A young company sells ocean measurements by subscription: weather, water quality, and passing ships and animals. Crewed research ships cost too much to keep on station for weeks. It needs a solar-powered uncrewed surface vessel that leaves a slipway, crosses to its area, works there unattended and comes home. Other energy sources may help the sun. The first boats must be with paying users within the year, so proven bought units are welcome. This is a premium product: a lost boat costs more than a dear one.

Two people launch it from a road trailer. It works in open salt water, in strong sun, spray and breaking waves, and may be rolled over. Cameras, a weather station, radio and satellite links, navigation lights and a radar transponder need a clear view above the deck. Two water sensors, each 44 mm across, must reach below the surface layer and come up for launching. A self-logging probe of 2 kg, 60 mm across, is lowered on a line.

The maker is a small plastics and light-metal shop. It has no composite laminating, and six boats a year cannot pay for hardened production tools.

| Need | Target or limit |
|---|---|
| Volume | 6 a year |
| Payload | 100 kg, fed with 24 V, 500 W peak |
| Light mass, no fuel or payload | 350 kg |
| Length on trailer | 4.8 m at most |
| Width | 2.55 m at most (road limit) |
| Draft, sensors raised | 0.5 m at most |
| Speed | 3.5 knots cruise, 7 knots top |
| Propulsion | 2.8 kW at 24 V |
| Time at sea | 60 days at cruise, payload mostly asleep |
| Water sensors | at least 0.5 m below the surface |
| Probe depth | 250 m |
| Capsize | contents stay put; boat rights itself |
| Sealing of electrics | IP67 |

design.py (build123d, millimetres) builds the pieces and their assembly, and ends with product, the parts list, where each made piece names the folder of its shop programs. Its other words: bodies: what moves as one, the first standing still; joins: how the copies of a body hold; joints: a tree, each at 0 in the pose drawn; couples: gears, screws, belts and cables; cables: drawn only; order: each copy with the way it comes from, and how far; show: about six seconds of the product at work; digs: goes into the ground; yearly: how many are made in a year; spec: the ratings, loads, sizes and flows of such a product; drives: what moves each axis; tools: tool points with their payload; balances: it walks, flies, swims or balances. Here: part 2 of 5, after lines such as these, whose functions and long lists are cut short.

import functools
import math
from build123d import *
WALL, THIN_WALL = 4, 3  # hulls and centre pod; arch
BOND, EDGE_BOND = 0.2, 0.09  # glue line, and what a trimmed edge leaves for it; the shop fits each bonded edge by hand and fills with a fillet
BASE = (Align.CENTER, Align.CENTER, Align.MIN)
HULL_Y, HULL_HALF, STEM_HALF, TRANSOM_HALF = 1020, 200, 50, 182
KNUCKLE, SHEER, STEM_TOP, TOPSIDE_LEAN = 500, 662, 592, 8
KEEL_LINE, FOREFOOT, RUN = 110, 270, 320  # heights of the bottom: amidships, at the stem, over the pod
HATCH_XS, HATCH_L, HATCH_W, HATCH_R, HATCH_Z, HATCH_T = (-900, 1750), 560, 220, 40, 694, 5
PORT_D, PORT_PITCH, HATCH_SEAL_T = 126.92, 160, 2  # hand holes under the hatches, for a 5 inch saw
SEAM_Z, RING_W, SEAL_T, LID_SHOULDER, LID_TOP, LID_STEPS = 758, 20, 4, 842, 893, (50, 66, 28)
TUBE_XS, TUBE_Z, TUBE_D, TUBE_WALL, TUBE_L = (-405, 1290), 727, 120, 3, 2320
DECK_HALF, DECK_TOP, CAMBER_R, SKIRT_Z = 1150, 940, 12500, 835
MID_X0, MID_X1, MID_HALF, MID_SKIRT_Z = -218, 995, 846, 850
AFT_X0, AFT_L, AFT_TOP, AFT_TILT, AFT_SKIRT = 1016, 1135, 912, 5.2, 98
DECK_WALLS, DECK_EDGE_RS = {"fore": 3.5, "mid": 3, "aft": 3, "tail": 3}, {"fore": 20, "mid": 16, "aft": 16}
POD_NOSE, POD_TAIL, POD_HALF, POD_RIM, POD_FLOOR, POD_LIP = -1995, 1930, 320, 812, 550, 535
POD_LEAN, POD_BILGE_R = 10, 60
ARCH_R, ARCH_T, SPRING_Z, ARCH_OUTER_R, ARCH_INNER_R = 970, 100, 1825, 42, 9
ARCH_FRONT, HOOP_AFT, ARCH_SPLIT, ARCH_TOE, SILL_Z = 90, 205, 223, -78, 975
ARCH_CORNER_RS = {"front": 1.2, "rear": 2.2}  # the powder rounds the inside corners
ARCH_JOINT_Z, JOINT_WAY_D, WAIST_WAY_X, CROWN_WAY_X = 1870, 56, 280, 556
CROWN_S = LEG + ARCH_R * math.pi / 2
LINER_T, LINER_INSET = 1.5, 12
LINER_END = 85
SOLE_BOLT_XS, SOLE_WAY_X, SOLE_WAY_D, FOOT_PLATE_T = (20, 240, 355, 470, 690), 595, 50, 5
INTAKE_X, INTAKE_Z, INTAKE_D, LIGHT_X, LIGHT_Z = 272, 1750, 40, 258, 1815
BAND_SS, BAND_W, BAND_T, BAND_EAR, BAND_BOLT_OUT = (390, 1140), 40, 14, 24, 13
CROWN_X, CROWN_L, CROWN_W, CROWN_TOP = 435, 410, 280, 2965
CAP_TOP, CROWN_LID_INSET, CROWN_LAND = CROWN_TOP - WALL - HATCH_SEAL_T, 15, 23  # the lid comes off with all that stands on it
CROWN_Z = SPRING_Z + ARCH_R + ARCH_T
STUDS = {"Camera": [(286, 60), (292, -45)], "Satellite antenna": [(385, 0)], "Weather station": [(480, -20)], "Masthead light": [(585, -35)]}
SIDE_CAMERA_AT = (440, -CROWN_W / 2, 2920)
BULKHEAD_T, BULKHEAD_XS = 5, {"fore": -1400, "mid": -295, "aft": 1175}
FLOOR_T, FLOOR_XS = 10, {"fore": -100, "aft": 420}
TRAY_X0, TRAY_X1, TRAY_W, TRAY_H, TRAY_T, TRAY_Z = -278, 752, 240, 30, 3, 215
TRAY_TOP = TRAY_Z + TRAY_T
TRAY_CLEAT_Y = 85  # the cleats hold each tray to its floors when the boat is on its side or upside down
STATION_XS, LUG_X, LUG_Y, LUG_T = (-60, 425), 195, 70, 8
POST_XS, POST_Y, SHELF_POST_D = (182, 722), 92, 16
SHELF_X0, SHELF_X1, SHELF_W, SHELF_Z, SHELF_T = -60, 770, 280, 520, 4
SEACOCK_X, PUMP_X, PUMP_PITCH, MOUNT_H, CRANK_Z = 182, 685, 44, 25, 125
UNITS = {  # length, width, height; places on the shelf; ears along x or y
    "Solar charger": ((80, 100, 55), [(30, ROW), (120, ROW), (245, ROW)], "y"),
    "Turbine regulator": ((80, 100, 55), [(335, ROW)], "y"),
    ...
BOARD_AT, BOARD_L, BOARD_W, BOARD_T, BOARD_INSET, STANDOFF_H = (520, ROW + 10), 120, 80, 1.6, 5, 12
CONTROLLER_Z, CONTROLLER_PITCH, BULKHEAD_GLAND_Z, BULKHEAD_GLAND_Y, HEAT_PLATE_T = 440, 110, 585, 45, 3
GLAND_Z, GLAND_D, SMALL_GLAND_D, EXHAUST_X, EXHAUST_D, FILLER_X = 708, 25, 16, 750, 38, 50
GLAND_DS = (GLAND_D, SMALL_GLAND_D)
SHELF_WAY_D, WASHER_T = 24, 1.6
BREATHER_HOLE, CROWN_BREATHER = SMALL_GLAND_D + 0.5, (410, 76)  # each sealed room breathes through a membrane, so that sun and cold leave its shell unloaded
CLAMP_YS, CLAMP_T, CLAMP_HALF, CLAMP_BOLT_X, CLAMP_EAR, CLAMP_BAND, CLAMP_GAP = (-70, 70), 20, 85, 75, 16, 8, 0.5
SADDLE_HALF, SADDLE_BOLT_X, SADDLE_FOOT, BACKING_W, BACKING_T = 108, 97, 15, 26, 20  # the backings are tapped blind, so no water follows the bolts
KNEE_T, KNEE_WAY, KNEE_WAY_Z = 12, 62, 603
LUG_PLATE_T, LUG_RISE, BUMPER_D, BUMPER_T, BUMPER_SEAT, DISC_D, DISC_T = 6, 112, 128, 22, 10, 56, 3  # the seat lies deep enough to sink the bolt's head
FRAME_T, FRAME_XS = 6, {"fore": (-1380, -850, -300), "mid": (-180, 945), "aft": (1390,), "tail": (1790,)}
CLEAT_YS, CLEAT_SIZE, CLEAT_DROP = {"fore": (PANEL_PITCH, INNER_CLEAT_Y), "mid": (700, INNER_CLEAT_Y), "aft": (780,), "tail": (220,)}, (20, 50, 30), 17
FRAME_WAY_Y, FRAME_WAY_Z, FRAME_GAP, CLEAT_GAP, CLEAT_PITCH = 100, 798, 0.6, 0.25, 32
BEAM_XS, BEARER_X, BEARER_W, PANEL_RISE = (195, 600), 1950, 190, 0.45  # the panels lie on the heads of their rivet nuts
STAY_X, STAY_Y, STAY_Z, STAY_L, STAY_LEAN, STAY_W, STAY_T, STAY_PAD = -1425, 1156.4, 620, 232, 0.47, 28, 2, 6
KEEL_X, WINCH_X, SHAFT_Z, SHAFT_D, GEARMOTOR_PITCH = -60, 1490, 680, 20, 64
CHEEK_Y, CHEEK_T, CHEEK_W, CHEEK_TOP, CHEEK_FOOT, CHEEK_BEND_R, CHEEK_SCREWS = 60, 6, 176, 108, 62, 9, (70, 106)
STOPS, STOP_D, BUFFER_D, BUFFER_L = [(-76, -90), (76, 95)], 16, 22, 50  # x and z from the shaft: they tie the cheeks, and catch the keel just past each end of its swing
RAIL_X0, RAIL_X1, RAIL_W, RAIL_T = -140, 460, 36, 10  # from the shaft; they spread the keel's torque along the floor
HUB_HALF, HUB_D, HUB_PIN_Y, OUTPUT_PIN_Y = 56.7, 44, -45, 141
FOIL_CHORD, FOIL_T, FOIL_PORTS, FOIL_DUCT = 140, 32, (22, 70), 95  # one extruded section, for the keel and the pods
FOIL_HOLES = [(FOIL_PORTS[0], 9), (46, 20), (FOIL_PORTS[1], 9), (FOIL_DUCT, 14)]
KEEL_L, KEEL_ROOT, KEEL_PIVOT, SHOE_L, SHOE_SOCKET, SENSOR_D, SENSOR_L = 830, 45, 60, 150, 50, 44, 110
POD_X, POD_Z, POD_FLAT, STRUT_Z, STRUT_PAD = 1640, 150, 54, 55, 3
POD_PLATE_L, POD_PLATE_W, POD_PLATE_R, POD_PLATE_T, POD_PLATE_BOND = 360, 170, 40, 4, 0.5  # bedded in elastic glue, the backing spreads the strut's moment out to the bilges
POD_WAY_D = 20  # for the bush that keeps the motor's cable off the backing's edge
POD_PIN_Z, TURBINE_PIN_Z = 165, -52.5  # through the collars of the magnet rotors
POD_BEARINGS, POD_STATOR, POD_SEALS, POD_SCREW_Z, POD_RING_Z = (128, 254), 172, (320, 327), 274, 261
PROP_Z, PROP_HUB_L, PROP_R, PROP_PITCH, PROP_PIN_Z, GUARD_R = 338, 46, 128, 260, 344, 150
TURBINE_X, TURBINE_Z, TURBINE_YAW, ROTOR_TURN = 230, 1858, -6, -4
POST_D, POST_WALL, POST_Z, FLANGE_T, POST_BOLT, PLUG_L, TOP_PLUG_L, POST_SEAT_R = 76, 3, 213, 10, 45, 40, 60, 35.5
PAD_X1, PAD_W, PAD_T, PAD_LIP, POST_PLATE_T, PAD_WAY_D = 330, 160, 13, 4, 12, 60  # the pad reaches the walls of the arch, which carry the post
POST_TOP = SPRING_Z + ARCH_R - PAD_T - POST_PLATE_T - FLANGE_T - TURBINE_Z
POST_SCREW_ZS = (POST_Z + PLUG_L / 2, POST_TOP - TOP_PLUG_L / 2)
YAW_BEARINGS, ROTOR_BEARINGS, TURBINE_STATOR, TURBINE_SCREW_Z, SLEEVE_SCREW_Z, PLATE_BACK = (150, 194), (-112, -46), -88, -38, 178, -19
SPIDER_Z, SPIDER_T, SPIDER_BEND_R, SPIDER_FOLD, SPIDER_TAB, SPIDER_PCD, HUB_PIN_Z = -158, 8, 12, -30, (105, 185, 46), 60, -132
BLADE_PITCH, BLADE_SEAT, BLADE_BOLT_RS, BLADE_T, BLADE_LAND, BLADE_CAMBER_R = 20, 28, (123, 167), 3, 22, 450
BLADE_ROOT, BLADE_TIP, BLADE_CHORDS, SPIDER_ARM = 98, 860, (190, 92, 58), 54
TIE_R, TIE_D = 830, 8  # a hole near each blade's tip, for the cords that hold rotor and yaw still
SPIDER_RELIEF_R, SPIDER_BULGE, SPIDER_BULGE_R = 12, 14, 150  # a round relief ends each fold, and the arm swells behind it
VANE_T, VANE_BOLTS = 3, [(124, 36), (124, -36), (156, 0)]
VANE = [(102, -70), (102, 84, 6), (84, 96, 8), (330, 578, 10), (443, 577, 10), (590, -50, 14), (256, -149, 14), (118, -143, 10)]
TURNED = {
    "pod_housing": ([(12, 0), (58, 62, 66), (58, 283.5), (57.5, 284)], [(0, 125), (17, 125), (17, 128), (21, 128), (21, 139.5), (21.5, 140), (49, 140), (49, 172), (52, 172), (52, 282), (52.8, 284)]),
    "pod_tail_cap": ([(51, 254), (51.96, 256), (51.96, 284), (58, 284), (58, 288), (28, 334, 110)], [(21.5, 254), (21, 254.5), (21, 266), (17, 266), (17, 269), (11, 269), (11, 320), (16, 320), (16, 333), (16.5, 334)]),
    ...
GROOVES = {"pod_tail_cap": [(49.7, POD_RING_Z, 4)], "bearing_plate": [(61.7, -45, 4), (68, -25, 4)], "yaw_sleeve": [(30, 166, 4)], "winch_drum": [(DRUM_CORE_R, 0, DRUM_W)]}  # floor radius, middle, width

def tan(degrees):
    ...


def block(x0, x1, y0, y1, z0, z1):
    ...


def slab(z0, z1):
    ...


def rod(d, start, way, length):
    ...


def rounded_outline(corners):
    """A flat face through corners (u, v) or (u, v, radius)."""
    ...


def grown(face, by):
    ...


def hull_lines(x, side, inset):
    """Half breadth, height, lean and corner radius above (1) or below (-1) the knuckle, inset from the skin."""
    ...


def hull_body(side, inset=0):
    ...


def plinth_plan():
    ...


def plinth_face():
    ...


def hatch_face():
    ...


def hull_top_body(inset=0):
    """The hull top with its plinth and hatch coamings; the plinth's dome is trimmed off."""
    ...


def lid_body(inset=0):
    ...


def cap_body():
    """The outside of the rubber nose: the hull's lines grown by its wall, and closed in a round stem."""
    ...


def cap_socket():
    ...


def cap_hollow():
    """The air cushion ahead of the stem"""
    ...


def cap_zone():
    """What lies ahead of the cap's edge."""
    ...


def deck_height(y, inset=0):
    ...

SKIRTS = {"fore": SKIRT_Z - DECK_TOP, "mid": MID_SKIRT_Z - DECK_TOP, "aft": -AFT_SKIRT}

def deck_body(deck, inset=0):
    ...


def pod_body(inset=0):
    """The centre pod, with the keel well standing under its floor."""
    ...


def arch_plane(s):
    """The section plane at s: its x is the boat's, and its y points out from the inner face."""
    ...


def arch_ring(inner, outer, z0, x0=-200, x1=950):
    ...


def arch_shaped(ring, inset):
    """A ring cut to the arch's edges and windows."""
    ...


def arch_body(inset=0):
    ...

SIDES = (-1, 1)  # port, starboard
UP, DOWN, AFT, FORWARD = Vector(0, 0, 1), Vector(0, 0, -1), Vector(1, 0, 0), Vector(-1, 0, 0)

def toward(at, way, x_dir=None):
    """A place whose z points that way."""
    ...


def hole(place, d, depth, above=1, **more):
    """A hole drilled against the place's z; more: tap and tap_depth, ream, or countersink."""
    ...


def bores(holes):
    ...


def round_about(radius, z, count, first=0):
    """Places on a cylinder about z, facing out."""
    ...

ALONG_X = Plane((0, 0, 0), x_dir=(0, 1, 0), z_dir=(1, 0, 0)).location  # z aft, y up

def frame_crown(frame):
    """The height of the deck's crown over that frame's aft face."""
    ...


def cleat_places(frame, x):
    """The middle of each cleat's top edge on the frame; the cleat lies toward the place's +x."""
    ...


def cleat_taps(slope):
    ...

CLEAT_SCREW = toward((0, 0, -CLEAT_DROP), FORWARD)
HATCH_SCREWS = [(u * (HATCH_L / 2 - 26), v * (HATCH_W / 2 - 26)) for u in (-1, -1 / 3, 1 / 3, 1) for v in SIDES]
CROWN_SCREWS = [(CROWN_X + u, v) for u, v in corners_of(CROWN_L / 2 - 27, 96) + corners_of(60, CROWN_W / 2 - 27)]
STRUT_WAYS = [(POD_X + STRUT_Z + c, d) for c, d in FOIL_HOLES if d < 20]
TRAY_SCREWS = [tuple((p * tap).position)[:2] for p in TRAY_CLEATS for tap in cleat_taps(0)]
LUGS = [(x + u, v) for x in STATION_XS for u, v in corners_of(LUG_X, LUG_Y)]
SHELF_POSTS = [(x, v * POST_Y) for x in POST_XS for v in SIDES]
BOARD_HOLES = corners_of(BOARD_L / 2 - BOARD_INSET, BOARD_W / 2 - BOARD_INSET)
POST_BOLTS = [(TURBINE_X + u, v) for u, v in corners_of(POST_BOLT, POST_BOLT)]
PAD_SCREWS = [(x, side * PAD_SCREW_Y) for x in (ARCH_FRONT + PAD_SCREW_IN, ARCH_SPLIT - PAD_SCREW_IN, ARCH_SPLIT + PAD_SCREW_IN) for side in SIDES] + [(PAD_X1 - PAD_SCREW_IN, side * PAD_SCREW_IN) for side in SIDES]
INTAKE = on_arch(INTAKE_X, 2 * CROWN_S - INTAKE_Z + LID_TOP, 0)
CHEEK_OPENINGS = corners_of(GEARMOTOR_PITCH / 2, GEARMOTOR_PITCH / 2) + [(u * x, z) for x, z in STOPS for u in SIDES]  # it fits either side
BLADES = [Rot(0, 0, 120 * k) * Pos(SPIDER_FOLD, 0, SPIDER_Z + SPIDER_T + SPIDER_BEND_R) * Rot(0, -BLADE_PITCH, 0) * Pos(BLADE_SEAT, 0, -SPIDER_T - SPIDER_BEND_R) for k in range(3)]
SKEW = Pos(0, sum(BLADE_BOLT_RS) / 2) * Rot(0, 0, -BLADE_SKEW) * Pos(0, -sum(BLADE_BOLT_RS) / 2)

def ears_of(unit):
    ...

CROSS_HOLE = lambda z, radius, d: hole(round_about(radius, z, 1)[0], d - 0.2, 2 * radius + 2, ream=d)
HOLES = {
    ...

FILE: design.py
    "clamp_saddle": [hole(toward((u * CLAMP_BOLT_X, -CLAMP_GAP, CLAMP_T / 2), (0, 1, 0)), 6.8, 27, tap=8, tap_depth=22) for u in SIDES]
    + [hole(toward((u * SADDLE_BOLT_X, SHEER - TUBE_Z, CLAMP_T / 2), (0, -1, 0)), 9, SADDLE_FOOT + 4) for u in SIDES],
    "clamp_cap": [hole(toward((u * CLAMP_BOLT_X, CLAMP_EAR, CLAMP_T / 2), (0, 1, 0)), 9, CLAMP_EAR + 4) for u in SIDES],
    "clamp_backing": [hole(Pos(u * SADDLE_BOLT_X, 0, BACKING_T), 6.8, 16, tap=8, tap_depth=13) for u in SIDES],
    "shelf": [hole(Pos(x + u, y + v, SHELF_T), 3.3, SHELF_T + 4, tap=4) for unit in UNITS for x, y in UNITS[unit][1] for u, v in ears_of(unit)]
    + [hole(Pos(BOARD_AT[0] + u, BOARD_AT[1] + v, SHELF_T), 2.5, SHELF_T + 4, tap=3) for u, v in BOARD_HOLES],
    **{f"{which}_floor": [hole(Pos(side * TRAY_CLEAT_Y, TRAY_Z - CLEAT_DROP, FLOOR_T), 6.6, FLOOR_T + 3) for side in SIDES] for which in FLOOR_XS},
    "shelf_post": [hole(p, 5, 22, tap=6, tap_depth=17) for p in (Pos(0, 0, SHELF_Z - TRAY_TOP), toward((0, 0, 0), DOWN))],
    **{name: [hole(CLEAT_SCREW, 5, CLEAT_SIZE[0] + 4, tap=6)] + [hole(p, 3.3, 14, tap=4, tap_depth=11) for p in cleat_taps(slope)] for name, slope in (("deck_cleat", 0), ("aft_deck_cleat", AFT_TILT))},
    "shaft_cheek": [hole(toward((0, CHEEK_Y, 0), (0, -1, 0)), 24.5, CHEEK_T + 3, ream=25)] + [hole(Pos(u * CHEEK_SCREWS[0], CHEEK_SCREWS[1], POD_FLOOR + WALL + CHEEK_T - SHAFT_Z), 5, CHEEK_T + 4, tap=6) for u in SIDES],
    "keel_rail": [hole(Pos(u * CHEEK_SCREWS[0], 0, RAIL_T), 6.6, RAIL_T + 3) for u in SIDES],
    "stop_bar": [hole(toward((0, 0, way * CHEEK_Y), UP * way), 5, 20, tap=6, tap_depth=15) for way in SIDES],
    "keel_foil": [hole(toward((KEEL_PIVOT, FOIL_T / 2, KEEL_ROOT), (0, 1, 0)), HUB_D, FOIL_T + 2)],
    "drive_shaft": [CROSS_HOLE(z, SHAFT_D / 2, 6) for z in (HUB_PIN_Y, OUTPUT_PIN_Y)],
    "keel_hub": [CROSS_HOLE(HUB_PIN_Y, HUB_D / 2, 6)],
    "winch_drum": [CROSS_HOLE(HUB_PIN_Y, HUB_D / 2, 6)],
    "pod_housing": [hole(p, 5.5, 9) for p in round_about(58, POD_SCREW_Z, 4, 45)] + [hole(toward((0, POD_FLAT, STRUT_Z + FOIL_DUCT), (0, 1, 0)), 14, 12)]
    + [hole(toward((0, POD_FLAT, STRUT_Z + c), (0, 1, 0)), 6.8, 27, tap=8, tap_depth=23) for c in FOIL_PORTS],
    "pod_tail_cap": [hole(p, 4.2, 16, tap=5, tap_depth=12) for p in round_about(52, POD_SCREW_Z, 4, 45)],
    "propeller_shaft": [CROSS_HOLE(PROP_PIN_Z, 8, 5), CROSS_HOLE(POD_PIN_Z, 12.5, 6)],
    "stator_housing": [hole(p, 5.5, 9) for p in round_about(70, TURBINE_SCREW_Z, 4, 45)],
    "bearing_plate": [hole(p, 4.2, 16, tap=5, tap_depth=12) for p in round_about(64, TURBINE_SCREW_Z, 4, 45)] + [hole(Pos(0, -50, PLATE_BACK), 9, 31)],
    "rotor_shaft": [CROSS_HOLE(HUB_PIN_Z, 10, 6), CROSS_HOLE(TURBINE_PIN_Z, 12.5, 6)],
    "rotor_hub": [CROSS_HOLE(HUB_PIN_Z, 20, 6)] + [hole(Rot(0, 0, 120 * k) * toward((0, SPIDER_PCD / 2, SPIDER_Z + SPIDER_T), DOWN), 5, 14, tap=6) for k in range(3)],
    "yaw_spindle": [hole(p, 5, 13, tap=6) for p in round_about(POST_SEAT_R, POST_SCREW_ZS[0], 3)],
    "yaw_sleeve": [hole(p, 4.2, 14, tap=5) for p in round_about(32, SLEEVE_SCREW_Z, 3)],
    "post_flange": [hole(p, 5, 14, tap=6) for p in round_about(POST_SEAT_R, -TOP_PLUG_L / 2, 3)] + [hole(Pos(x - TURBINE_X, y, FLANGE_T), 9, FLANGE_T + 3) for x, y in POST_BOLTS],
    "post_plate": [hole(Pos(x, y, POST_PLATE_T), 6.8, POST_PLATE_T + 5, tap=8) for x, y in POST_BOLTS] + [hole(toward((x, y, 0), DOWN), 6.6, POST_PLATE_T + 3, 0, countersink=13.5) for x, y in PAD_SCREWS],
    "turbine_post": [hole(toward((0, 0, z), way), 2 * POST_SEAT_R, depth + 2) for z, way, depth in ((POST_Z, DOWN, PLUG_L), (POST_TOP, UP, TOP_PLUG_L))]
    + [hole(p, 6.6, 6) for z in POST_SCREW_ZS for p in round_about(POST_D / 2, z, 3)],
}


# ---------------------------------------------------------------- moulded shells
def formed(body, z0, z1, holes, wall=WALL):
    """A shell of one wall, trimmed between two levels and drilled."""
    with BuildPart() as shell:
        add(body(0))
        add(slab(z0, z1), mode=Mode.INTERSECT)
        add(body(wall), mode=Mode.SUBTRACT)
        add(bores(holes), mode=Mode.SUBTRACT)
    return shell.part


def make_hull_bottom():
    return formed(lambda inset: hull_body(-1, inset), 0, KNUCKLE - EDGE_BOND, HOLES["hull_bottom"])


def make_port_hull_top():
    return formed(hull_top_body, KNUCKLE + EDGE_BOND, SEAM_Z - SEAL_T / 2 - WALL - EDGE_BOND, HOLES["port_hull_top"])


def make_starboard_hull_top():
    return formed(hull_top_body, KNUCKLE + EDGE_BOND, SEAM_Z - SEAL_T / 2 - WALL - EDGE_BOND, HOLES["starboard_hull_top"])


def make_port_lid():
    return formed(lid_body, SEAM_Z + SEAL_T / 2 + WALL + EDGE_BOND, LID_TOP + 1, HOLES["port_lid"])


def make_starboard_lid():
    return formed(lid_body, SEAM_Z + SEAL_T / 2 + WALL + EDGE_BOND, LID_TOP + 1, HOLES["starboard_lid"])


def make_fore_deck():
    return formed(lambda inset: deck_body("fore", inset), SKIRTS["fore"], 1, HOLES["fore_deck"], DECK_WALLS["fore"])


def make_mid_deck():
    return formed(lambda inset: deck_body("mid", inset), SKIRTS["mid"], 1, HOLES["mid_deck"], DECK_WALLS["mid"])


def make_aft_deck():
    return formed(lambda inset: deck_body("aft", inset), SKIRTS["aft"], 1, HOLES["aft_deck"], DECK_WALLS["aft"])


def make_centre_pod():
    return formed(pod_body, POD_LIP, POD_RIM, HOLES["centre_pod"])


def make_bow_cap():
    with BuildPart() as cap:
        add(cap_body())
        add(cap_zone(), mode=Mode.INTERSECT)
        add(cap_socket(), mode=Mode.SUBTRACT)
        add(cap_hollow(), mode=Mode.SUBTRACT)
    return cap.part


def arch_part(part, side=-1, inset=0):
    """The arch is bonded from five mouldings, so that each one draws from its mould"""
    room = {
        "leg": block(-200, 900, -1200, 0, 0, ARCH_JOINT_Z - inset),
        "front": block(0, ARCH_SPLIT - inset, -1200, 1200, ARCH_JOINT_Z + inset, 3000),
        "rear": block(ARCH_SPLIT + inset, 900, -1200, -inset, ARCH_JOINT_Z + inset, 3000),
    }
    body = (arch_body(inset) & room[part]).solid()
    if inset and part in ARCH_CORNER_RS:
        on_joint = lambda f: f.geom_type == GeomType.PLANE and room[part].shell().distance_to(f.center()) < 0.01
        body = body.fillet(ARCH_CORNER_RS[part], {e for f in body.faces().filter_by(on_joint) for e in f.edges()})
    return body.mirror(Plane.XZ) if side > 0 else body


def arch_shell(part, side, holes):
    with BuildPart() as shell:
        add(arch_part(part, side))
        add(arch_part(part, side, THIN_WALL), mode=Mode.SUBTRACT)
        add(bores(holes), mode=Mode.SUBTRACT)
    return shell.part


def make_port_arch_leg():
    return arch_shell("leg", -1, HOLES["port_arch_leg"])


def make_starboard_arch_leg():
    return arch_shell("leg", 1, HOLES["starboard_arch_leg"])


def make_front_hoop():
    return arch_shell("front", -1, HOLES["front_hoop"])


def make_port_rear_hoop():
    return arch_shell("rear", -1, HOLES["port_rear_hoop"])


def make_starboard_rear_hoop():
    return arch_shell("rear", 1, HOLES["starboard_rear_hoop"])


@functools.cache
def make_port_liner():
    with BuildPart() as liner:
        add(arch_shaped(arch_ring(ARCH_R - BOND - LINER_T, ARCH_R - BOND, LID_TOP + LINER_INSET), LINER_INSET))
        split(bisect_by=arch_plane(CROWN_S - LINER_END), keep=Keep.TOP)
    return liner.part


def make_starboard_liner():
    with BuildPart() as liner:
        add(make_port_liner().mirror(Plane.XZ))
        add(bores([hole(INTAKE, INTAKE_D + 1, 3, 4)]), mode=Mode.SUBTRACT)
    return liner.part


# ---------------------------------------------------------------- pieces cut from sheet
def plate(outline, thickness, openings=(), holes=()):
    """A flat piece on z = 0, with round openings (x, y, d) and drilled holes."""
    with BuildPart() as flat:
        with BuildSketch():
            add(outline)
            for x, y, d in openings:
                with Locations((x, y)):
                    Circle(d / 2, mode=Mode.SUBTRACT)
        extrude(amount=thickness)
        if holes:
            add(bores(holes), mode=Mode.SUBTRACT)
    return flat.part


def oblong(x0, x1, width, radius):
    return rounded_outline([(x0, -width / 2, radius), (x1, -width / 2, radius), (x1, width / 2, radius), (x0, width / 2, radius)])


def both_sides(corners):
    return corners + [(-c[0], *c[1:]) for c in corners[::-1]]


def inside_lines(x, thickness, side):
    """The hull's inside at the tighter face of a plate that stands at x."""
    bond = BOND / 2 if x == BULKHEAD_XS["fore"] else BOND  # forward, the taper opens the glue line across the plate
    faces = [hull_lines(u, side, WALL + bond) for u in (x, x + thickness)]
    return min(f[0] for f in faces), min(f[1] for f in faces), max(f[2] for f in faces), max(f[3] for f in faces)


def bulkhead(which, openings=()):
    (half, up, lean_up, r_up), (low_half, down, lean_down, r_down) = (inside_lines(BULKHEAD_XS[which], BULKHEAD_T, side) for side in (1, -1))
    half = min(half, low_half)
    return plate(rounded_outline(both_sides([(half - lean_down * down, KNUCKLE - down, r_down), (half, KNUCKLE), (half - lean_up * up, KNUCKLE + up, r_up)])), BULKHEAD_T, openings)


def make_fore_bulkhead():
    return bulkhead("fore", [(0, BULKHEAD_GLAND_Z, BREATHER_HOLE)])


def make_mid_bulkhead():
    return bulkhead("mid", [(0, BULKHEAD_GLAND_Z, BREATHER_HOLE)])


def make_aft_bulkhead():
    return bulkhead("aft", [(u * BULKHEAD_GLAND_Y, BULKHEAD_GLAND_Z, d + 0.5) for u, d in zip(SIDES, GLAND_DS)] + [(u * CONTROLLER_PITCH / 2, CONTROLLER_Z, 6.6) for u in SIDES])


def knee(x):
    """It carries a cross tube's clamps down into the topsides; the cables pass under it."""
    half, up, lean, radius = inside_lines(x - KNEE_T / 2, KNEE_T, 1)
    top, foot, seat = KNUCKLE + up, 6, SHEER - WALL - BACKING_T - BOND / 2
    inner, outer = (CLAMP_YS[1] + u * (BACKING_W / 2 + 0.5) for u in SIDES)
    return plate(rounded_outline(both_sides([(KNEE_WAY, KNEE_WAY_Z, 20), (KNEE_WAY, KNEE_WAY_Z - 40, 30), (half - 40, KNUCKLE + foot, 10), (half - lean * foot, KNUCKLE + foot), (half - lean * up, top, radius), (outer, top), (outer, seat), (inner, seat), (inner, top)])), KNEE_T)


def make_fore_knee():
    return knee(TUBE_XS[0])


def make_aft_knee():
    return knee(TUBE_XS[1])


def make_heat_plate():
    return plate(oblong(-110, 110, 190, 15), HEAT_PLATE_T, [(u * CONTROLLER_PITCH / 2, 0, 6.6) for u in SIDES])


def hull_floor(which):
    half, down, lean, radius = inside_lines(FLOOR_XS[which], FLOOR_T, -1)
    z = KNUCKLE - down
    return plate(rounded_outline(both_sides([(15, z + 22, 10), (15, z), (half - lean * down, z, radius), (half - lean * (KNUCKLE - TRAY_Z), TRAY_Z)])), FLOOR_T, holes=HOLES[f"{which}_floor"])  # the notch is the limber hole


def make_fore_floor():
    return hull_floor("fore")


def make_aft_floor():
    return hull_floor("aft")


def seam_ring(thickness, inset):
    return plate(grown(plinth_face(), -inset) - grown(rounded_outline([(*p, 16 + RING_W) for p in plinth_plan()]), -RING_W), thickness)


def make_coaming_ring():
    return seam_ring(WALL, 0.5)


def make_lid_gasket():
    return seam_ring(SEAL_T + 2, 1.5)  # squeezed by a third


def make_hatch():
    return plate(grown(hatch_face(), -4), HATCH_T, [(u, v, 5.5) for u, v in HATCH_SCREWS] + [(0, 0, BREATHER_HOLE)])


def make_hatch_gasket():
    return plate(grown(hatch_face(), -15) - oblong(36 - HATCH_L / 2, HATCH_L / 2 - 36, HATCH_W - 72, 20), HATCH_SEAL_T + 1, [(u, v, 5.5) for u, v in HATCH_SCREWS])  # squeezed by a third


def make_foot_plate():
    return plate(oblong(SOLE_BOLT_XS[0] - 25, SOLE_BOLT_XS[-1] + 25, 80, 10), FOOT_PLATE_T, [(x, 0, 9) for x in SOLE_BOLT_XS] + [(x, 0, SOLE_WAY_D) for x in (SOLE_WAY_X, 2 * SOLE_BOLT_XS[2] - SOLE_WAY_X)])  # it fits either way round


def tray_openings():
    return [(x, y, 8.7) for x, y in LUGS] + [(x, y, 4.5) for x, y in TRAY_SCREWS] + [(x, y, 6.6) for x, y in SHELF_POSTS] + [(PUMP_X + u * PUMP_PITCH / 2, 0, 6.6) for u in SIDES] + [(SEACOCK_X, 0, 50)] + [(x + u * 90, 0, 110) for x in STATION_XS for u in SIDES]


def make_tray():
    with BuildPart() as tray:
        with BuildSketch(Plane.YZ.offset(TRAY_X0)):
            add(rounded_outline(both_sides([(TRAY_W / 2, 0, 2 * TRAY_T + 1), (TRAY_W / 2, TRAY_H), (TRAY_W / 2 - TRAY_T, TRAY_H), (TRAY_W / 2 - TRAY_T, TRAY_T, TRAY_T + 1)])))
        extrude(amount=TRAY_X1 - TRAY_X0)
        add([rod(d, (x, y, -1), UP, TRAY_T + 2) for x, y, d in tray_openings()], mode=Mode.SUBTRACT)
    return tray.part


def make_shelf():
    return plate(oblong(SHELF_X0, SHELF_X1, SHELF_W, 40), SHELF_T, [(x, y, 6.6) for x, y in SHELF_POSTS] + [(SEACOCK_X, 0, SHELF_WAY_D)], HOLES["shelf"])


def make_clamp_saddle():
    with BuildSketch() as outline:
        sole = SHEER - TUBE_Z
        add(rounded_outline(both_sides([(SADDLE_HALF, sole), (SADDLE_HALF, sole + SADDLE_FOOT, 3), (CLAMP_HALF, sole + SADDLE_FOOT, 4), (CLAMP_HALF, -CLAMP_GAP, 3)])))
        Circle(TUBE_D / 2, mode=Mode.SUBTRACT)
    return plate(outline.face(), CLAMP_T, holes=HOLES["clamp_saddle"])


def make_clamp_cap():
    with BuildSketch() as outline:
        Circle(TUBE_D / 2 + CLAMP_BAND)
        split(bisect_by=Plane.ZX.offset(CLAMP_GAP))
        add(rounded_outline(both_sides([(CLAMP_HALF, CLAMP_GAP), (CLAMP_HALF, CLAMP_EAR, 3)])))
        Circle(TUBE_D / 2, mode=Mode.SUBTRACT)
    return plate(outline.face(), CLAMP_T, holes=HOLES["clamp_cap"])


def make_clamp_backing():
    return plate(oblong(-SADDLE_HALF, SADDLE_HALF, BACKING_W, 6), BACKING_T, holes=HOLES["clamp_backing"])


def make_lifting_lug():
    with BuildSketch() as outline:
        add(rounded_outline([(-TUBE_D / 2, 0), (TUBE_D / 2, 0), (TUBE_D / 2, 50, 40), (18, LUG_RISE + 36, 24), (-18, LUG_RISE + 36, 24), (-TUBE_D / 2, 50, 40)]))
        Circle(TUBE_D / 2)
    return plate(outline.face(), LUG_PLATE_T, [(0, 0, 13), (0, LUG_RISE, 26)])


def make_bumper_disc():
    return plate(Face(Wire.make_circle(DISC_D / 2)), DISC_T, [(0, 0, 13)])


def make_deck_stay():
    return plate(oblong(-18, STAY_L + 18, STAY_W, 10), STAY_T, [(u, 0, 5.5) for u in (0, STAY_L)])


def deck_frame(frame, beam=False):
    """A bulkhead of the centre pod, whose wings reach over its rim and out under the deck. A beam leaves the pod open for the keel."""
    top = lambda y: frame_crown(frame) + deck_height(y, DECK_WALLS[frame] + FRAME_GAP)
    inside = lambda z: POD_HALF - (POD_RIM - z) * tan(POD_LEAN) - (WALL + BOND) / math.cos(math.radians(POD_LEAN))
    if frame == "tail":
        tip = inside(POD_RIM)
        side = [(inside(POD_RIM - 70), POD_RIM - 70), (tip, POD_RIM)]
    else:
        tip, z = (MID_HALF if frame == "mid" else DECK_HALF) - 18, POD_FLOOR + WALL + BOND
        side = [(POD_HALF - 60, POD_RIM, 10), (POD_HALF - 40, POD_RIM - 50, 10), (inside(POD_RIM - 50), POD_RIM - 50)] if beam else [(20, z + 25, 10), (20, z), (inside(z), z, POD_BILGE_R - WALL - BOND)]
        side += [(inside(POD_RIM + BOND), POD_RIM + BOND), (POD_HALF + 1, POD_RIM + BOND), (POD_HALF + 1, POD_RIM - 34), (tip, top(tip) - 36)]
    with BuildSketch() as outline:
        add(rounded_outline(both_sides(side + [(tip, top(0) + 10)])))
        with Locations((0, frame_crown(frame) - CAMBER_R)):
            Circle(CAMBER_R - DECK_WALLS[frame] - FRAME_GAP, mode=Mode.INTERSECT)
    screws = [(p * CLEAT_SCREW).position for p in cleat_places(frame, FRAME_XS[frame][-1])]
    openings = [(u * y, top(y) - 60, 70) for u in SIDES for y in (70, 210)] if beam else [(p.Y, p.Z, 6.6) for p in screws]
    if frame != "tail" and not beam:
        openings += [(u * FRAME_WAY_Y, FRAME_WAY_Z, 44) for u in SIDES] + [(u * 150, 670, 125) for u in (-1, 0, 1)]
    if frame in ("fore", "mid"):
        openings += [(u * y, top(y) - 60, 56) for u in SIDES for y in (440, 590)]
    return plate(outline.face(), FRAME_T, openings)


def make_fore_frame():
    return deck_frame("fore")


def make_mid_frame():
    return deck_frame("mid")


def make_aft_frame():
    return deck_frame("aft")


def make_tail_frame():
    return deck_frame("tail")


def make_deck_beam():
    return deck_frame("mid", True)


def make_deck_bearer():
    """It stands on an aft hatch, under the corner of the deck."""
    foot, crown = HATCH_Z + HATCH_SEAL_T + HATCH_T + BOND / 2, AFT_TOP - (BEARER_X + FRAME_T - AFT_X0) * tan(AFT_TILT)
    with BuildSketch() as outline:
        with Locations((HULL_Y, foot)):
            Rectangle(BEARER_W, 150, align=BASE[1:])
        with Locations((0, crown - CAMBER_R)):
            Circle(CAMBER_R - DECK_WALLS["aft"] - FRAME_GAP, mode=Mode.INTERSECT)
    return plate(outline.face(), FRAME_T)


def make_shaft_cheek():
    sole = POD_FLOOR + WALL - SHAFT_Z
    with BuildPart() as cheek:
        with BuildSketch(Plane.YZ):
            add(rounded_outline([(CHEEK_Y, CHEEK_TOP), (CHEEK_Y, sole, CHEEK_BEND_R + CHEEK_T), (CHEEK_Y + CHEEK_FOOT, sole), (CHEEK_Y + CHEEK_FOOT, sole + CHEEK_T), (CHEEK_Y + CHEEK_T, sole + CHEEK_T, CHEEK_BEND_R), (CHEEK_Y + CHEEK_T, CHEEK_TOP)]))
        extrude(amount=CHEEK_W / 2, both=True)
        fillet(cheek.edges().filter_by(Axis.Y).group_by(Axis.Z)[-1], 20)
        add([rod(6.6, (u, CHEEK_Y - 1, v), (0, 1, 0), CHEEK_T + 2) for u, v in CHEEK_OPENINGS] + bores(HOLES["shaft_cheek"]), mode=Mode.SUBTRACT)
    return cheek.part


def make_keel_rail():
    return plate(oblong(RAIL_X0, RAIL_X1, RAIL_W, 14), RAIL_T, holes=HOLES["keel_rail"])


def make_pod_backing():
    middle = POD_X + STRUT_Z + FOIL_CHORD / 2
    return plate(oblong(middle - POD_PLATE_L / 2, middle + POD_PLATE_L / 2, POD_PLATE_W, POD_PLATE_R), POD_PLATE_T, [(x, 0, d) for x, d in STRUT_WAYS[:-1]] + [(STRUT_WAYS[-1][0], 0, POD_WAY_D)])


def foil_points(grow=0):
    """One side of the strut section, from its nose to its blunt tail."""
    half = lambda t: 5 * FOIL_T * (0.2969 * t ** 0.5 - 0.126 * t - 0.3516 * t ** 2 + 0.2843 * t ** 3 - 0.0955 * t ** 4)
    return [(-grow + (FOIL_CHORD + 2 * grow) * t, half(t) + grow * min(8 * t ** 0.5, 1)) for t in (0, 0.01, 0.04, 0.1, 0.2, 0.3, 0.45, 0.6, 0.8, 1)]


def foil_face(grow=0):
    side = foil_points(grow)
    with BuildSketch() as foil:
        with BuildLine():
            skin = Spline(*[(c, -h) for c, h in side[:0:-1]], *side)
            Line(skin @ 1, skin @ 0)
        make_face()
    return foil.face() if foil.face().normal_at().Z > 0 else -foil.face()


def make_strut_gasket():
    return plate(foil_face(2), STRUT_PAD, [(c, 0, d) for c, d in FOIL_HOLES if d < 20])


def make_pod_strut():
    return plate(foil_face(), RUN - POD_Z - POD_FLAT - STRUT_PAD + 0.5, [(c, 0, d) for c, d in FOIL_HOLES])


def make_keel_foil():
    return plate(foil_face(), KEEL_L, [(c, 0, d) for c, d in FOIL_HOLES], HOLES["keel_foil"])


def spider_web():
    """The flat of the rotor's spider, without its tabs."""
    r0, r1, tab = SPIDER_TAB
    back, throat = SPIDER_FOLD - SPIDER_ARM, SPIDER_FOLD - SPIDER_RELIEF_R - 1
    relief = [(throat, r0 - 2 * SPIDER_RELIEF_R - 4, SPIDER_RELIEF_R), (throat, r0, SPIDER_RELIEF_R)]
    arm = rounded_outline([(back, -14, 8), (0, -14), (0, 50), *relief, (SPIDER_FOLD, r0), (SPIDER_FOLD, r1), (back, r1, 24), (back - SPIDER_BULGE, r0 - SPIDER_RELIEF_R, SPIDER_BULGE_R)])
    with BuildSketch() as web:
        Circle(56)
        with PolarLocations(0, 3):
            add(arm)
        Circle(6.5, mode=Mode.SUBTRACT)
        with PolarLocations(SPIDER_PCD / 2, 3, 90):
            Circle(3.3, mode=Mode.SUBTRACT)
    return web.face()


def make_rotor_spider():
    r0, r1, tab = SPIDER_TAB
    pivot = Axis((SPIDER_FOLD, 0, SPIDER_Z + SPIDER_T + SPIDER_BEND_R), (0, -1, 0))
    edge = Face(Wire.make_polygon([(SPIDER_FOLD, r, SPIDER_Z + z) for r, z in ((r0, 0), (r1, 0), (r1, SPIDER_T), (r0, SPIDER_T))]))
    fold = Solid.revolve(edge, BLADE_PITCH, pivot)
    seat = BLADES[0] * block(-BLADE_SEAT, tab - BLADE_SEAT, r0, r1, 0, SPIDER_T).cut(*[rod(9, (0, r, -1), UP, SPIDER_T + 2) for r in BLADE_BOLT_RS])
    with BuildPart() as spider:
        with BuildSketch(Plane.XY.offset(SPIDER_Z)):
            add(spider_web())
        extrude(amount=SPIDER_T)
        add([Rot(0, 0, 120 * k) * part for k in range(3) for part in (fold, seat)])
    return spider.part


def blade_plan():
    root, waist, tip = (c / 2 for c in BLADE_CHORDS)
    with BuildSketch() as plan:
        with BuildLine():
            Line((-root, BLADE_ROOT), (root, BLADE_ROOT))
            for u in SIDES:
                ThreePointArc((u * root, BLADE_ROOT), (u * waist, (BLADE_ROOT + BLADE_TIP) / 2), (u * tip, BLADE_TIP - 18))
            ThreePointArc((-tip, BLADE_TIP - 18), (0, BLADE_TIP), (tip, BLADE_TIP - 18))
        make_face()
        fillet(plan.vertices().group_by(Axis.Y)[0], 6)
        with Locations(*[(0, r) for r in BLADE_BOLT_RS]):
            Circle(4.5, mode=Mode.SUBTRACT)
    return SKEW * plan.face()


def make_rotor_blade():
    with BuildPart() as camber_block:
        with BuildSketch(Plane.XZ):
            with Locations((0, -BLADE_CAMBER_R - BLADE_T)):
                SlotCenterToCenter(2 * BLADE_LAND, 2 * (BLADE_CAMBER_R + BLADE_T))
        extrude(amount=-BLADE_TIP - 10)
        with BuildSketch(Plane.XY.offset(5)):
            add(blade_plan())
        extrude(amount=60, dir=(0, 0, -1), mode=Mode.INTERSECT)
    with BuildPart() as blade:
        add(Solid.thicken(Shell(camber_block.faces().filter_by(lambda f: f.normal_at().Z > 0.5)), -BLADE_T))
        tie = (SKEW * Pos(0, TIE_R)).position  # drilled square to the camber, from the middle of its arc
        add(rod(TIE_D, (BLADE_LAND, tie.Y, -BLADE_CAMBER_R - BLADE_T), (tie.X - BLADE_LAND, 0, BLADE_CAMBER_R), BLADE_CAMBER_R + 50), mode=Mode.SUBTRACT)
    return blade.part


def crown_face(inset):
    return oblong(CROWN_X - CROWN_L / 2 + inset, CROWN_X + CROWN_L / 2 - inset, CROWN_W - 2 * inset, 50 - inset)


def make_crown_lid():
    return plate(crown_face(CROWN_LID_INSET), WALL, [(x, y, 5.5) for x, y in CROWN_SCREWS] + [(x, y, 16.5) for spots in STUDS.values() for x, y in spots] + [(*CROWN_BREATHER, BREATHER_HOLE)])


def make_crown_gasket():
    return plate(crown_face(CROWN_LID_INSET) - crown_face(CROWN_LID_INSET + CROWN_LAND), HATCH_SEAL_T + 1, [(x, y, 5.5) for x, y in CROWN_SCREWS])  # squeezed by a third


def pad_face():
    return oblong(ARCH_FRONT - PAD_LIP, PAD_X1, PAD_W, 3)


def make_post_plate():
    return plate(pad_face(), POST_PLATE_T, [(TURBINE_X, 0, PAD_WAY_D)], HOLES["post_plate"])


def make_tail_vane():
    return plate(rounded_outline(VANE), VANE_T, [(x, z, 6.6) for x, z in VANE_BOLTS])


# ---------------------------------------------------------------- pieces sawn from stock
def tube(d, wall, z0, z1, holes=()):
    with BuildPart() as stock:
        with BuildSketch(Plane.XY.offset(z0)):
            Circle(d / 2)
            if wall:
                Circle(d / 2 - wall, mode=Mode.SUBTRACT)
        extrude(amount=z1 - z0)
        if holes:
            add(bores(holes), mode=Mode.SUBTRACT)
    return stock.part


def make_cross_tube():
    return tube(TUBE_D, TUBE_WALL, -TUBE_L / 2 + 3, TUBE_L / 2 - 3)


def make_turbine_post():
    return tube(POST_D, POST_WALL, POST_Z, POST_TOP, HOLES["turbine_post"])


def make_shelf_post():
    return tube(SHELF_POST_D, 0, 0, SHELF_Z - TRAY_TOP, HOLES["shelf_post"])


def make_stop_bar():
    return tube(STOP_D, 0, -CHEEK_Y, CHEEK_Y, HOLES["stop_bar"])


def cleat(slope, holes):
    length, width, height = CLEAT_SIZE
    with BuildPart() as bar:
        with BuildSketch(Plane.XZ):
            Polygon((0, -height), (length, -height), (length, -length * tan(slope)), (0, 0), align=None)
        extrude(amount=width / 2, both=True)
        add(bores(holes), mode=Mode.SUBTRACT)
    return bar.part


def make_deck_cleat():
    return cleat(0, HOLES["deck_cleat"])


def make_aft_deck_cleat():
    return cleat(AFT_TILT, HOLES["aft_deck_cleat"])


# ---------------------------------------------------------------- turned pieces
def revolved(points):
    """A solid of revolution about z through (radius, z), or (radius, z, radius of the arc that ends there)."""
    with BuildPart() as solid:
        with BuildSketch(Plane.XZ):
            with BuildLine():
                for a, b in zip(points, points[1:] + points[:1]):
                    if len(b) > 2:
                        RadiusArc(a[:2], b[:2], -b[2])
                    elif a[:2] != b:
                        Line(a[:2], b)
            make_face()
        revolve(axis=Axis.Z)
    return solid.part

def turned(name, *cutters):
    outside, inside = TURNED[name]
    (z0, z1), back = (outside[0][1], outside[-1][1]), inside[::-1]
    closed = [(0, z1)] * (not back or back[0][1] != z1) + back + [(0, z0)] * (not back or back[-1][1] != z0)
    with BuildPart() as piece:
        add(revolved(outside + closed))
        for floor, middle, width in GROOVES.get(name, []):
            add(tube(200, 100 - floor, middle - width / 2, middle + width / 2), mode=Mode.SUBTRACT)
        for cutter in (*cutters, *bores(HOLES.get(name, []))):
            add(cutter, mode=Mode.SUBTRACT)
    return piece.part


def make_pod_housing():
    return turned("pod_housing", block(-40, 40, POD_FLAT, 70, 0, STRUT_Z + FOIL_CHORD + 5))


def make_pod_tail_cap():
    return turned("pod_tail_cap")


def make_propeller_shaft():
    return turned("propeller_shaft")


def make_stator_housing():
    return turned("stator_housing")


def make_bearing_plate():
    return turned("bearing_plate")


def make_rotor_shaft():
    return turned("rotor_shaft")


def make_rotor_hub():
    return turned("rotor_hub")


def make_yaw_spindle():
    return turned("yaw_spindle")


def make_yaw_sleeve():
    return turned("yaw_sleeve")


def make_yaw_spacer():
    return turned("yaw_spacer")


def make_post_flange():
    return turned("post_flange")


def make_tube_plug():
    return turned("tube_plug")


def make_tube_bumper():
    return turned("tube_bumper")


def make_drive_shaft():
    return turned("drive_shaft")


def make_keel_hub():
    return turned("keel_hub")


def make_winch_drum():
    return turned("winch_drum")


def make_shaft_bush():
    return turned("shaft_bush")


# ---------------------------------------------------------------- printed pieces
def propeller():
    """Three blades of one pitch, on a hub that is slotted for its drive pin; their sections are plain ellipses"""
    middle = PROP_Z + PROP_HUB_L / 2
    rows = [(20, 38, 14), (31, 45, 12), (44, 54, 11), (64, 68, 9), (86, 74, 7.5), (106, 64, 6), (120, 42, 4.5), (PROP_R, 14, 3)]  # radius, chord, thickness
    sections = [Plane((r, 0, middle), x_dir=(0, 2 * math.pi * r, PROP_PITCH), z_dir=(1, 0, 0)) * Wire.make_ellipse(chord / 2, thick / 2) for r, chord, thick in rows]
    with BuildPart() as screw:
        add(revolved([(0, PROP_Z), (28, PROP_Z), (28, PROP_Z + 26), (24, PROP_Z + PROP_HUB_L), (0, PROP_Z + PROP_HUB_L)]))
        with PolarLocations(0, 3, 30):
            add(Solid.make_loft(sections))
        add([rod(16.5, (0, 0, PROP_Z), UP, PROP_HUB_L), block(-17, 17, -2.75, 2.75, PROP_Z, PROP_PIN_Z + 3)], mode=Mode.SUBTRACT)
    return screw.part


@functools.cache
def make_starboard_propeller():
    return propeller()


def make_port_propeller():
    return mirror(make_starboard_propeller(), Plane.XZ)


def make_propeller_guard():
    z0, z1 = PROP_Z - 22, PROP_Z + 58
    with BuildPart() as guard:
        with BuildSketch(Plane.XZ):
            add(rounded_outline([(GUARD_R - 11, z0, 4), (GUARD_R, z0, 5), (GUARD_R, z0 + 22, 60), (GUARD_R - 8, z1, 1.2), (GUARD_R - 11, z1, 1.2)]))
            add(rounded_outline([(58.3, POD_SCREW_Z - 18), (60, POD_SCREW_Z - 18), (64, POD_SCREW_Z - 10), (64, POD_SCREW_Z + 11, 2), (58.3, POD_SCREW_Z + 11)]))
        revolve(axis=Axis.Z)
        for k in range(4):
            with BuildSketch(Plane.XZ.rotated((0, 0, 90 * k))):
                Polygon((61, POD_SCREW_Z - 12), (GUARD_R - 6, z0 + 2), (GUARD_R - 6, z0 + 24), (61, POD_SCREW_Z + 10), align=None)
            extrude(amount=4, both=True)
        for p in round_about(63, POD_SCREW_Z, 4, 45):
            add([p * rod(5.5, (0, 0, -8), UP, 9), p * rod(11, (0, 0, 0), UP, 3)], mode=Mode.SUBTRACT)
    return guard.part


SENSOR_CS = (38, 98)


def make_keel_shoe():
    z0, z1 = KEEL_L - SHOE_SOCKET, KEEL_L - SHOE_SOCKET + SHOE_L
    oval = lambda z, length, width: Pos(FOIL_CHORD / 2 - 1, 0, z) * oblong(-length / 2, length / 2, width, width / 2 - 1).outer_wire()
    with BuildPart() as shoe:
        add(Solid.make_loft([oval(z0, 154, 44), oval(KEEL_L, 156, 62), oval(z1 - 30, 156, 62), oval(z1, 132, 54)], ruled=True))
        with BuildSketch(Plane.XY.offset(z0)):
            add(foil_face(0.3))
        extrude(amount=SHOE_SOCKET, mode=Mode.SUBTRACT)
        add([rod(SENSOR_D + 0.4, (c, 0, z1), DOWN, 70) for c in SENSOR_CS], mode=Mode.SUBTRACT)
        add(block(SENSOR_CS[0] - 8, SENSOR_CS[1] + 8, -7, 7, KEEL_L, z1 - 70), mode=Mode.SUBTRACT)  # way for the leads
    return shoe.part


def make_nacelle():
    rows = [(-64, 76, 76), (-24, 78, 78), (16, 74, 77), (56, 60, 74), (96, 36, 70), (136, 15, 64), (176, 7, 54)]  # x, half width, half height
    body = lambda rows: Solid.make_loft([Plane.YZ.offset(x) * Wire.make_ellipse(w - 0.01, h) for x, w, h in rows])
    with BuildPart() as nacelle:
        add(body(rows))
        add(revolved([(0, 30), (54, 30), (43, 120), (40, 205), (38, 208), (0, 208)]))
        add([rod(22, (x, -18, z), (0, 1, 0), 36) for x, z in VANE_BOLTS])
        add([rod(140.6, (-70, 0, 0), AFT, 72 + PLATE_BACK), body([(PLATE_BACK, 67, 67), (16, 67, 70), (56, 53, 68), (84, 35, 64)])], mode=Mode.SUBTRACT)
        add(Solid.make_cone(71.5, 70.3, 4, Plane((rows[0][0], 0, 0), z_dir=AFT)), mode=Mode.SUBTRACT)  # lead-in for the O-ring
        add(revolved([(0, 40), (15, 40), (15, 100), (18.2, 100), (18.2, 124), (26, 124), (26, YAW_BEARINGS[0]), (32.25, YAW_BEARINGS[0]), (32.25, 206), (33.4, 209), (0, 209)]), mode=Mode.SUBTRACT)
        add(block(100, 200, -VANE_T / 2 - 0.25, VANE_T / 2 + 0.25, -90, 90), mode=Mode.SUBTRACT)
        for x, z in VANE_BOLTS:
            add([rod(6.6, (x, -30, z), (0, 1, 0), 60), *[rod(17, (x, v * 16, z), (0, v, 0), 20) for v in SIDES]], mode=Mode.SUBTRACT)
        for p in [ALONG_X * p for p in round_about(75, TURBINE_SCREW_Z, 4, 45)] + round_about(38, SLEEVE_SCREW_Z, 3):
            add([p * rod(5.5, (0, 0, -9), UP, 10), p * rod(11, (0, 0, 0), UP, 7)], mode=Mode.SUBTRACT)
    return nacelle.part


def make_post_pad():
    """It beds the post's plate on the crown, and hooks round the front corner of the arch."""
    gap = BOND / 2
    crown = rounded_outline([(ARCH_FRONT - gap, ARCH_R - gap, ARCH_INNER_R + gap), (PAD_X1 + 10, ARCH_R - gap), (PAD_X1 + 10, ARCH_R + 20), (0, ARCH_R + 20), (0, ARCH_R + ARCH_INNER_R + 1), (ARCH_FRONT - gap, ARCH_R + ARCH_INNER_R + 1)])
    with BuildPart() as pad:
        add(plate(pad_face(), PAD_T + ARCH_INNER_R + 5, [(TURBINE_X, 0, PAD_WAY_D)] + [(x, y, 10) for x, y in PAD_SCREWS]))
        add(Pos(0, 0, PAD_T - ARCH_R) * Solid.revolve(crown, 180, Axis.X), mode=Mode.SUBTRACT)
    return pad.part


LEAD_Z = CROWN_Z + 18
LEAD_HOLES = {"Radar transponder": (510, -1), "Whip antenna": (330, 1), "Stub antenna": (312, 1), "GNSS antenna": (294, 1)}  # x and side


def make_crown_cap():
    with BuildPart() as cap:
        for inset, mode in ((0, Mode.ADD), (WALL, Mode.SUBTRACT)):
            box = Solid.extrude(Pos(0, 0, CROWN_Z - 30) * crown_face(inset), (0, 0, CAP_TOP - CROWN_Z + 30 - inset))
            add(box.fillet(14 - inset, box.edges().group_by(Axis.Z)[-1]), mode=mode)
        add(rod(2 * (ARCH_R + ARCH_T + BOND), (0, 0, SPRING_Z), AFT, 800), mode=Mode.SUBTRACT)
        add(Solid.extrude(Pos(0, 0, CAP_TOP) * crown_face(CROWN_LID_INSET + CROWN_LAND), (0, 0, -8)), mode=Mode.SUBTRACT)
        add([rod(7, (x, y, CAP_TOP), DOWN, 8) for x, y in CROWN_SCREWS] + [rod(16.5, SIDE_CAMERA_AT, (0, 1, 0), 8)], mode=Mode.SUBTRACT)
        add([rod(7, (x, side * CROWN_W / 2, LEAD_Z), (0, -side, 0), 8) for x, side in LEAD_HOLES.values()], mode=Mode.SUBTRACT)
    return cap.part


BAND_BOLTS = (-BAND_T - 2 - BAND_BOLT_OUT, ARCH_T + BAND_T + BAND_BOLT_OUT)


def make_band_half():
    """Half a clamp for the front leg: x from the split, y out from the arch's inner face."""
    half, inner = (HOOP_AFT - ARCH_FRONT) / 2, -2 * BOND - LINER_T
    leg = lambda grow: rounded_outline(both_sides([(half + grow, inner - grow, ARCH_INNER_R + grow), (half + grow, ARCH_T + grow, ARCH_OUTER_R + grow)]))
    with BuildPart() as band:
        with BuildSketch():
            add(leg(BAND_T))
            add(rounded_outline(both_sides([(13, y + way * (BAND_EAR - BAND_BOLT_OUT), 3) for y, way in zip(BAND_BOLTS, SIDES)])))
            add(leg(0.05), mode=Mode.SUBTRACT)
        extrude(amount=BAND_W / 2, both=True)
        split(bisect_by=Plane.YZ.offset(1))
        add([rod(6.6, (0, y, 0), AFT, 14) for y in BAND_BOLTS], mode=Mode.SUBTRACT)
    return band.part


# ---------------------------------------------------------------- standard parts
CAP_HEADS = {3: (5.5, 2.5), 4: (7, 3), 6: (10, 5), 8: (13, 6)}  # ISO 4762: head, key
BUTTON_HEADS = {4: (7.6, 2.2, 2.5), 5: (9.5, 2.75, 3), 6: (10.5, 3.3, 4), 8: (14, 4.4, 5)}  # ISO 7380: head, height, key
PITCHES = {3: 0.5, 4: 0.7, 5: 0.8, 6: 1, 8: 1.25, 12: 1.75}


def shank(d, length):
    return [(0, -length), (d / 2 - 0.5, -length), (d / 2, 0.5 - length), (d / 2, 0)]


def socketed(profile, key, depth):
    with BuildPart() as screw:
        add(revolved(profile))
        with BuildSketch(Plane.XY.offset(profile[-1][1])):
            RegularPolygon(key / 2, 6, major_radius=False)
        extrude(amount=-depth, mode=Mode.SUBTRACT)
    return screw.part


def cap_screw(d, length):
    head, key = CAP_HEADS[d]
    return socketed(shank(d, length) + [(head / 2, 0), (head / 2, 0.9 * d), (0.45 * head, d), (0, d)], key, 0.55 * d)


def button_screw(d, length):
    head, height, key = BUTTON_HEADS[d]
    return socketed(shank(d, length) + [(head / 2, 0), (head / 2, 0.15 * height), (0.62 * key, height, 0.6 * head), (0, height)], key, 0.6 * height)


def countersunk_screw(d, length):
    return socketed(shank(d, length)[:-1] + [(d / 2, -0.62 * d), (1.12 * d, 0), (0, 0)], BUTTON_HEADS[d][2], 0.4 * d)


def hexagon(flats, height, bore=0, more=None, depth=None):
    """A nut or a bolt's head; more is a turned profile on it."""
    with BuildPart() as nut:
        with BuildSketch():
            RegularPolygon(flats / 2, 6, major_radius=False)
        extrude(amount=height)
        if more:
            add(revolved(more))
        if bore:
            add(rod(bore, (0, 0, 0), UP, depth or 3 * height), mode=Mode.SUBTRACT)
    return nut.part


def lock_nut(d):
    flats, height, collar = {6: (10, 5.2, 7), 8: (13, 6.8, 9.2), 12: (18, 10.8, 14.4)}[d]
    return hexagon(flats, height, d, [(0, height), (0.47 * flats, height), (0.4 * flats, collar), (0, collar)])


def ring(bore, outside, width):
    return tube(outside, (outside - bore) / 2, 0, width)


def grooved_pin(d, length):
    """ISO 8742: the grooves swell its middle third."""
    half = [(0, 0), (d / 2 - 0.6, 0), (d / 2, 0.6), (d / 2, length / 3 - 1), (d / 2 + 0.02, length / 3)]
    return revolved(half + [(r, length - z) for r, z in half[::-1]])


def o_ring(bore):
    with BuildPart() as seal:
        Torus(bore / 2 + 1.5, 1.5)
    return seal.part


def make_yaw_seal():
    return revolved([(24.5, 0), (31, 0), (31, 1), (27, 1), (31, 3.4), (29.5, 3.4), (24.5, 1)])


def make_shaft_seal():
    return revolved([(16.1, 0), (16.1, 7), (9.8, 7), (9.8, 5.5), (11.5, 2), (14, 5), (14, 0)])


def make_clinch_nut():
    return revolved([(3, -0.9), (4.35, -0.9), (4.35, 0), (5.5, 0), (5.5, 4), (3, 4)])


def rivet_nut(d, length, head=0):
    """Closed under its thread."""
    r = d / 2 + (1 if d < 6 else 1.5)
    return revolved([(0, -length - 1), (r, -length - 1), (r, 0), (r + 1.5 * bool(head), 0), (r + 1.5 * bool(head), head), (d / 2, head), (d / 2, -length), (0, -length)])


def make_board_standoff():
    with BuildPart() as standoff:
        add(hexagon(5.5, STANDOFF_H, 0, [(0, -5), (1.5, -5), (1.5, 0), (0, 0)]))
        add(rod(3, (0, 0, STANDOFF_H), DOWN, 8), mode=Mode.SUBTRACT)
    return standoff.part


def cable_gland(d):
    r, bore = d / 2, d / 2 - 4 + (d < GLAND_D) / 2
    return hexagon(d + 5, 5, 0, [(bore, -12), (r, -12), (r, 0), (r + 1.5, 5), (r + 2.5, 9), (r + 2.5, d - 3), (r - 1.5, d + 4), (bore, d + 4)]).cut(rod(2 * bore, (0, 0, -13), UP, 50))


def make_breather():
    return hexagon(20, 3, 0, [(0, -12), (SMALL_GLAND_D / 2, -12), (SMALL_GLAND_D / 2, 0), (9.5, 3), (9.5, 6), (7.5, 8), (0, 8)])


def cable_bush(d, length):
    return revolved([(d / 2 - 3, -2), (d / 2 + 4, -2), (d / 2 + 4, 0), (d / 2 - 0.05, 0), (d / 2 - 0.05, length), (d / 2 - 3, length)])


def make_fairlead():
    return revolved([(3, -9), (9, -14), (GLAND_D / 2, -14), (GLAND_D / 2, 0), (20, 0), (19, 5), (9, 5), (3, 0)])


def make_exhaust_outlet():
    return revolved([(15, -30), (EXHAUST_D / 2, -30), (EXHAUST_D / 2, 0), (29, 0), (27, 5), (15, 5)])


def make_fuel_filler():
    return compound_unit([revolved([(15, -34), (EXHAUST_D / 2, -34), (EXHAUST_D / 2, 0), (27, 0), (26, 3), (0, 3), (0, -10), (15, -10)])], [block(-12, 12, -2, 2, 0, 4)])
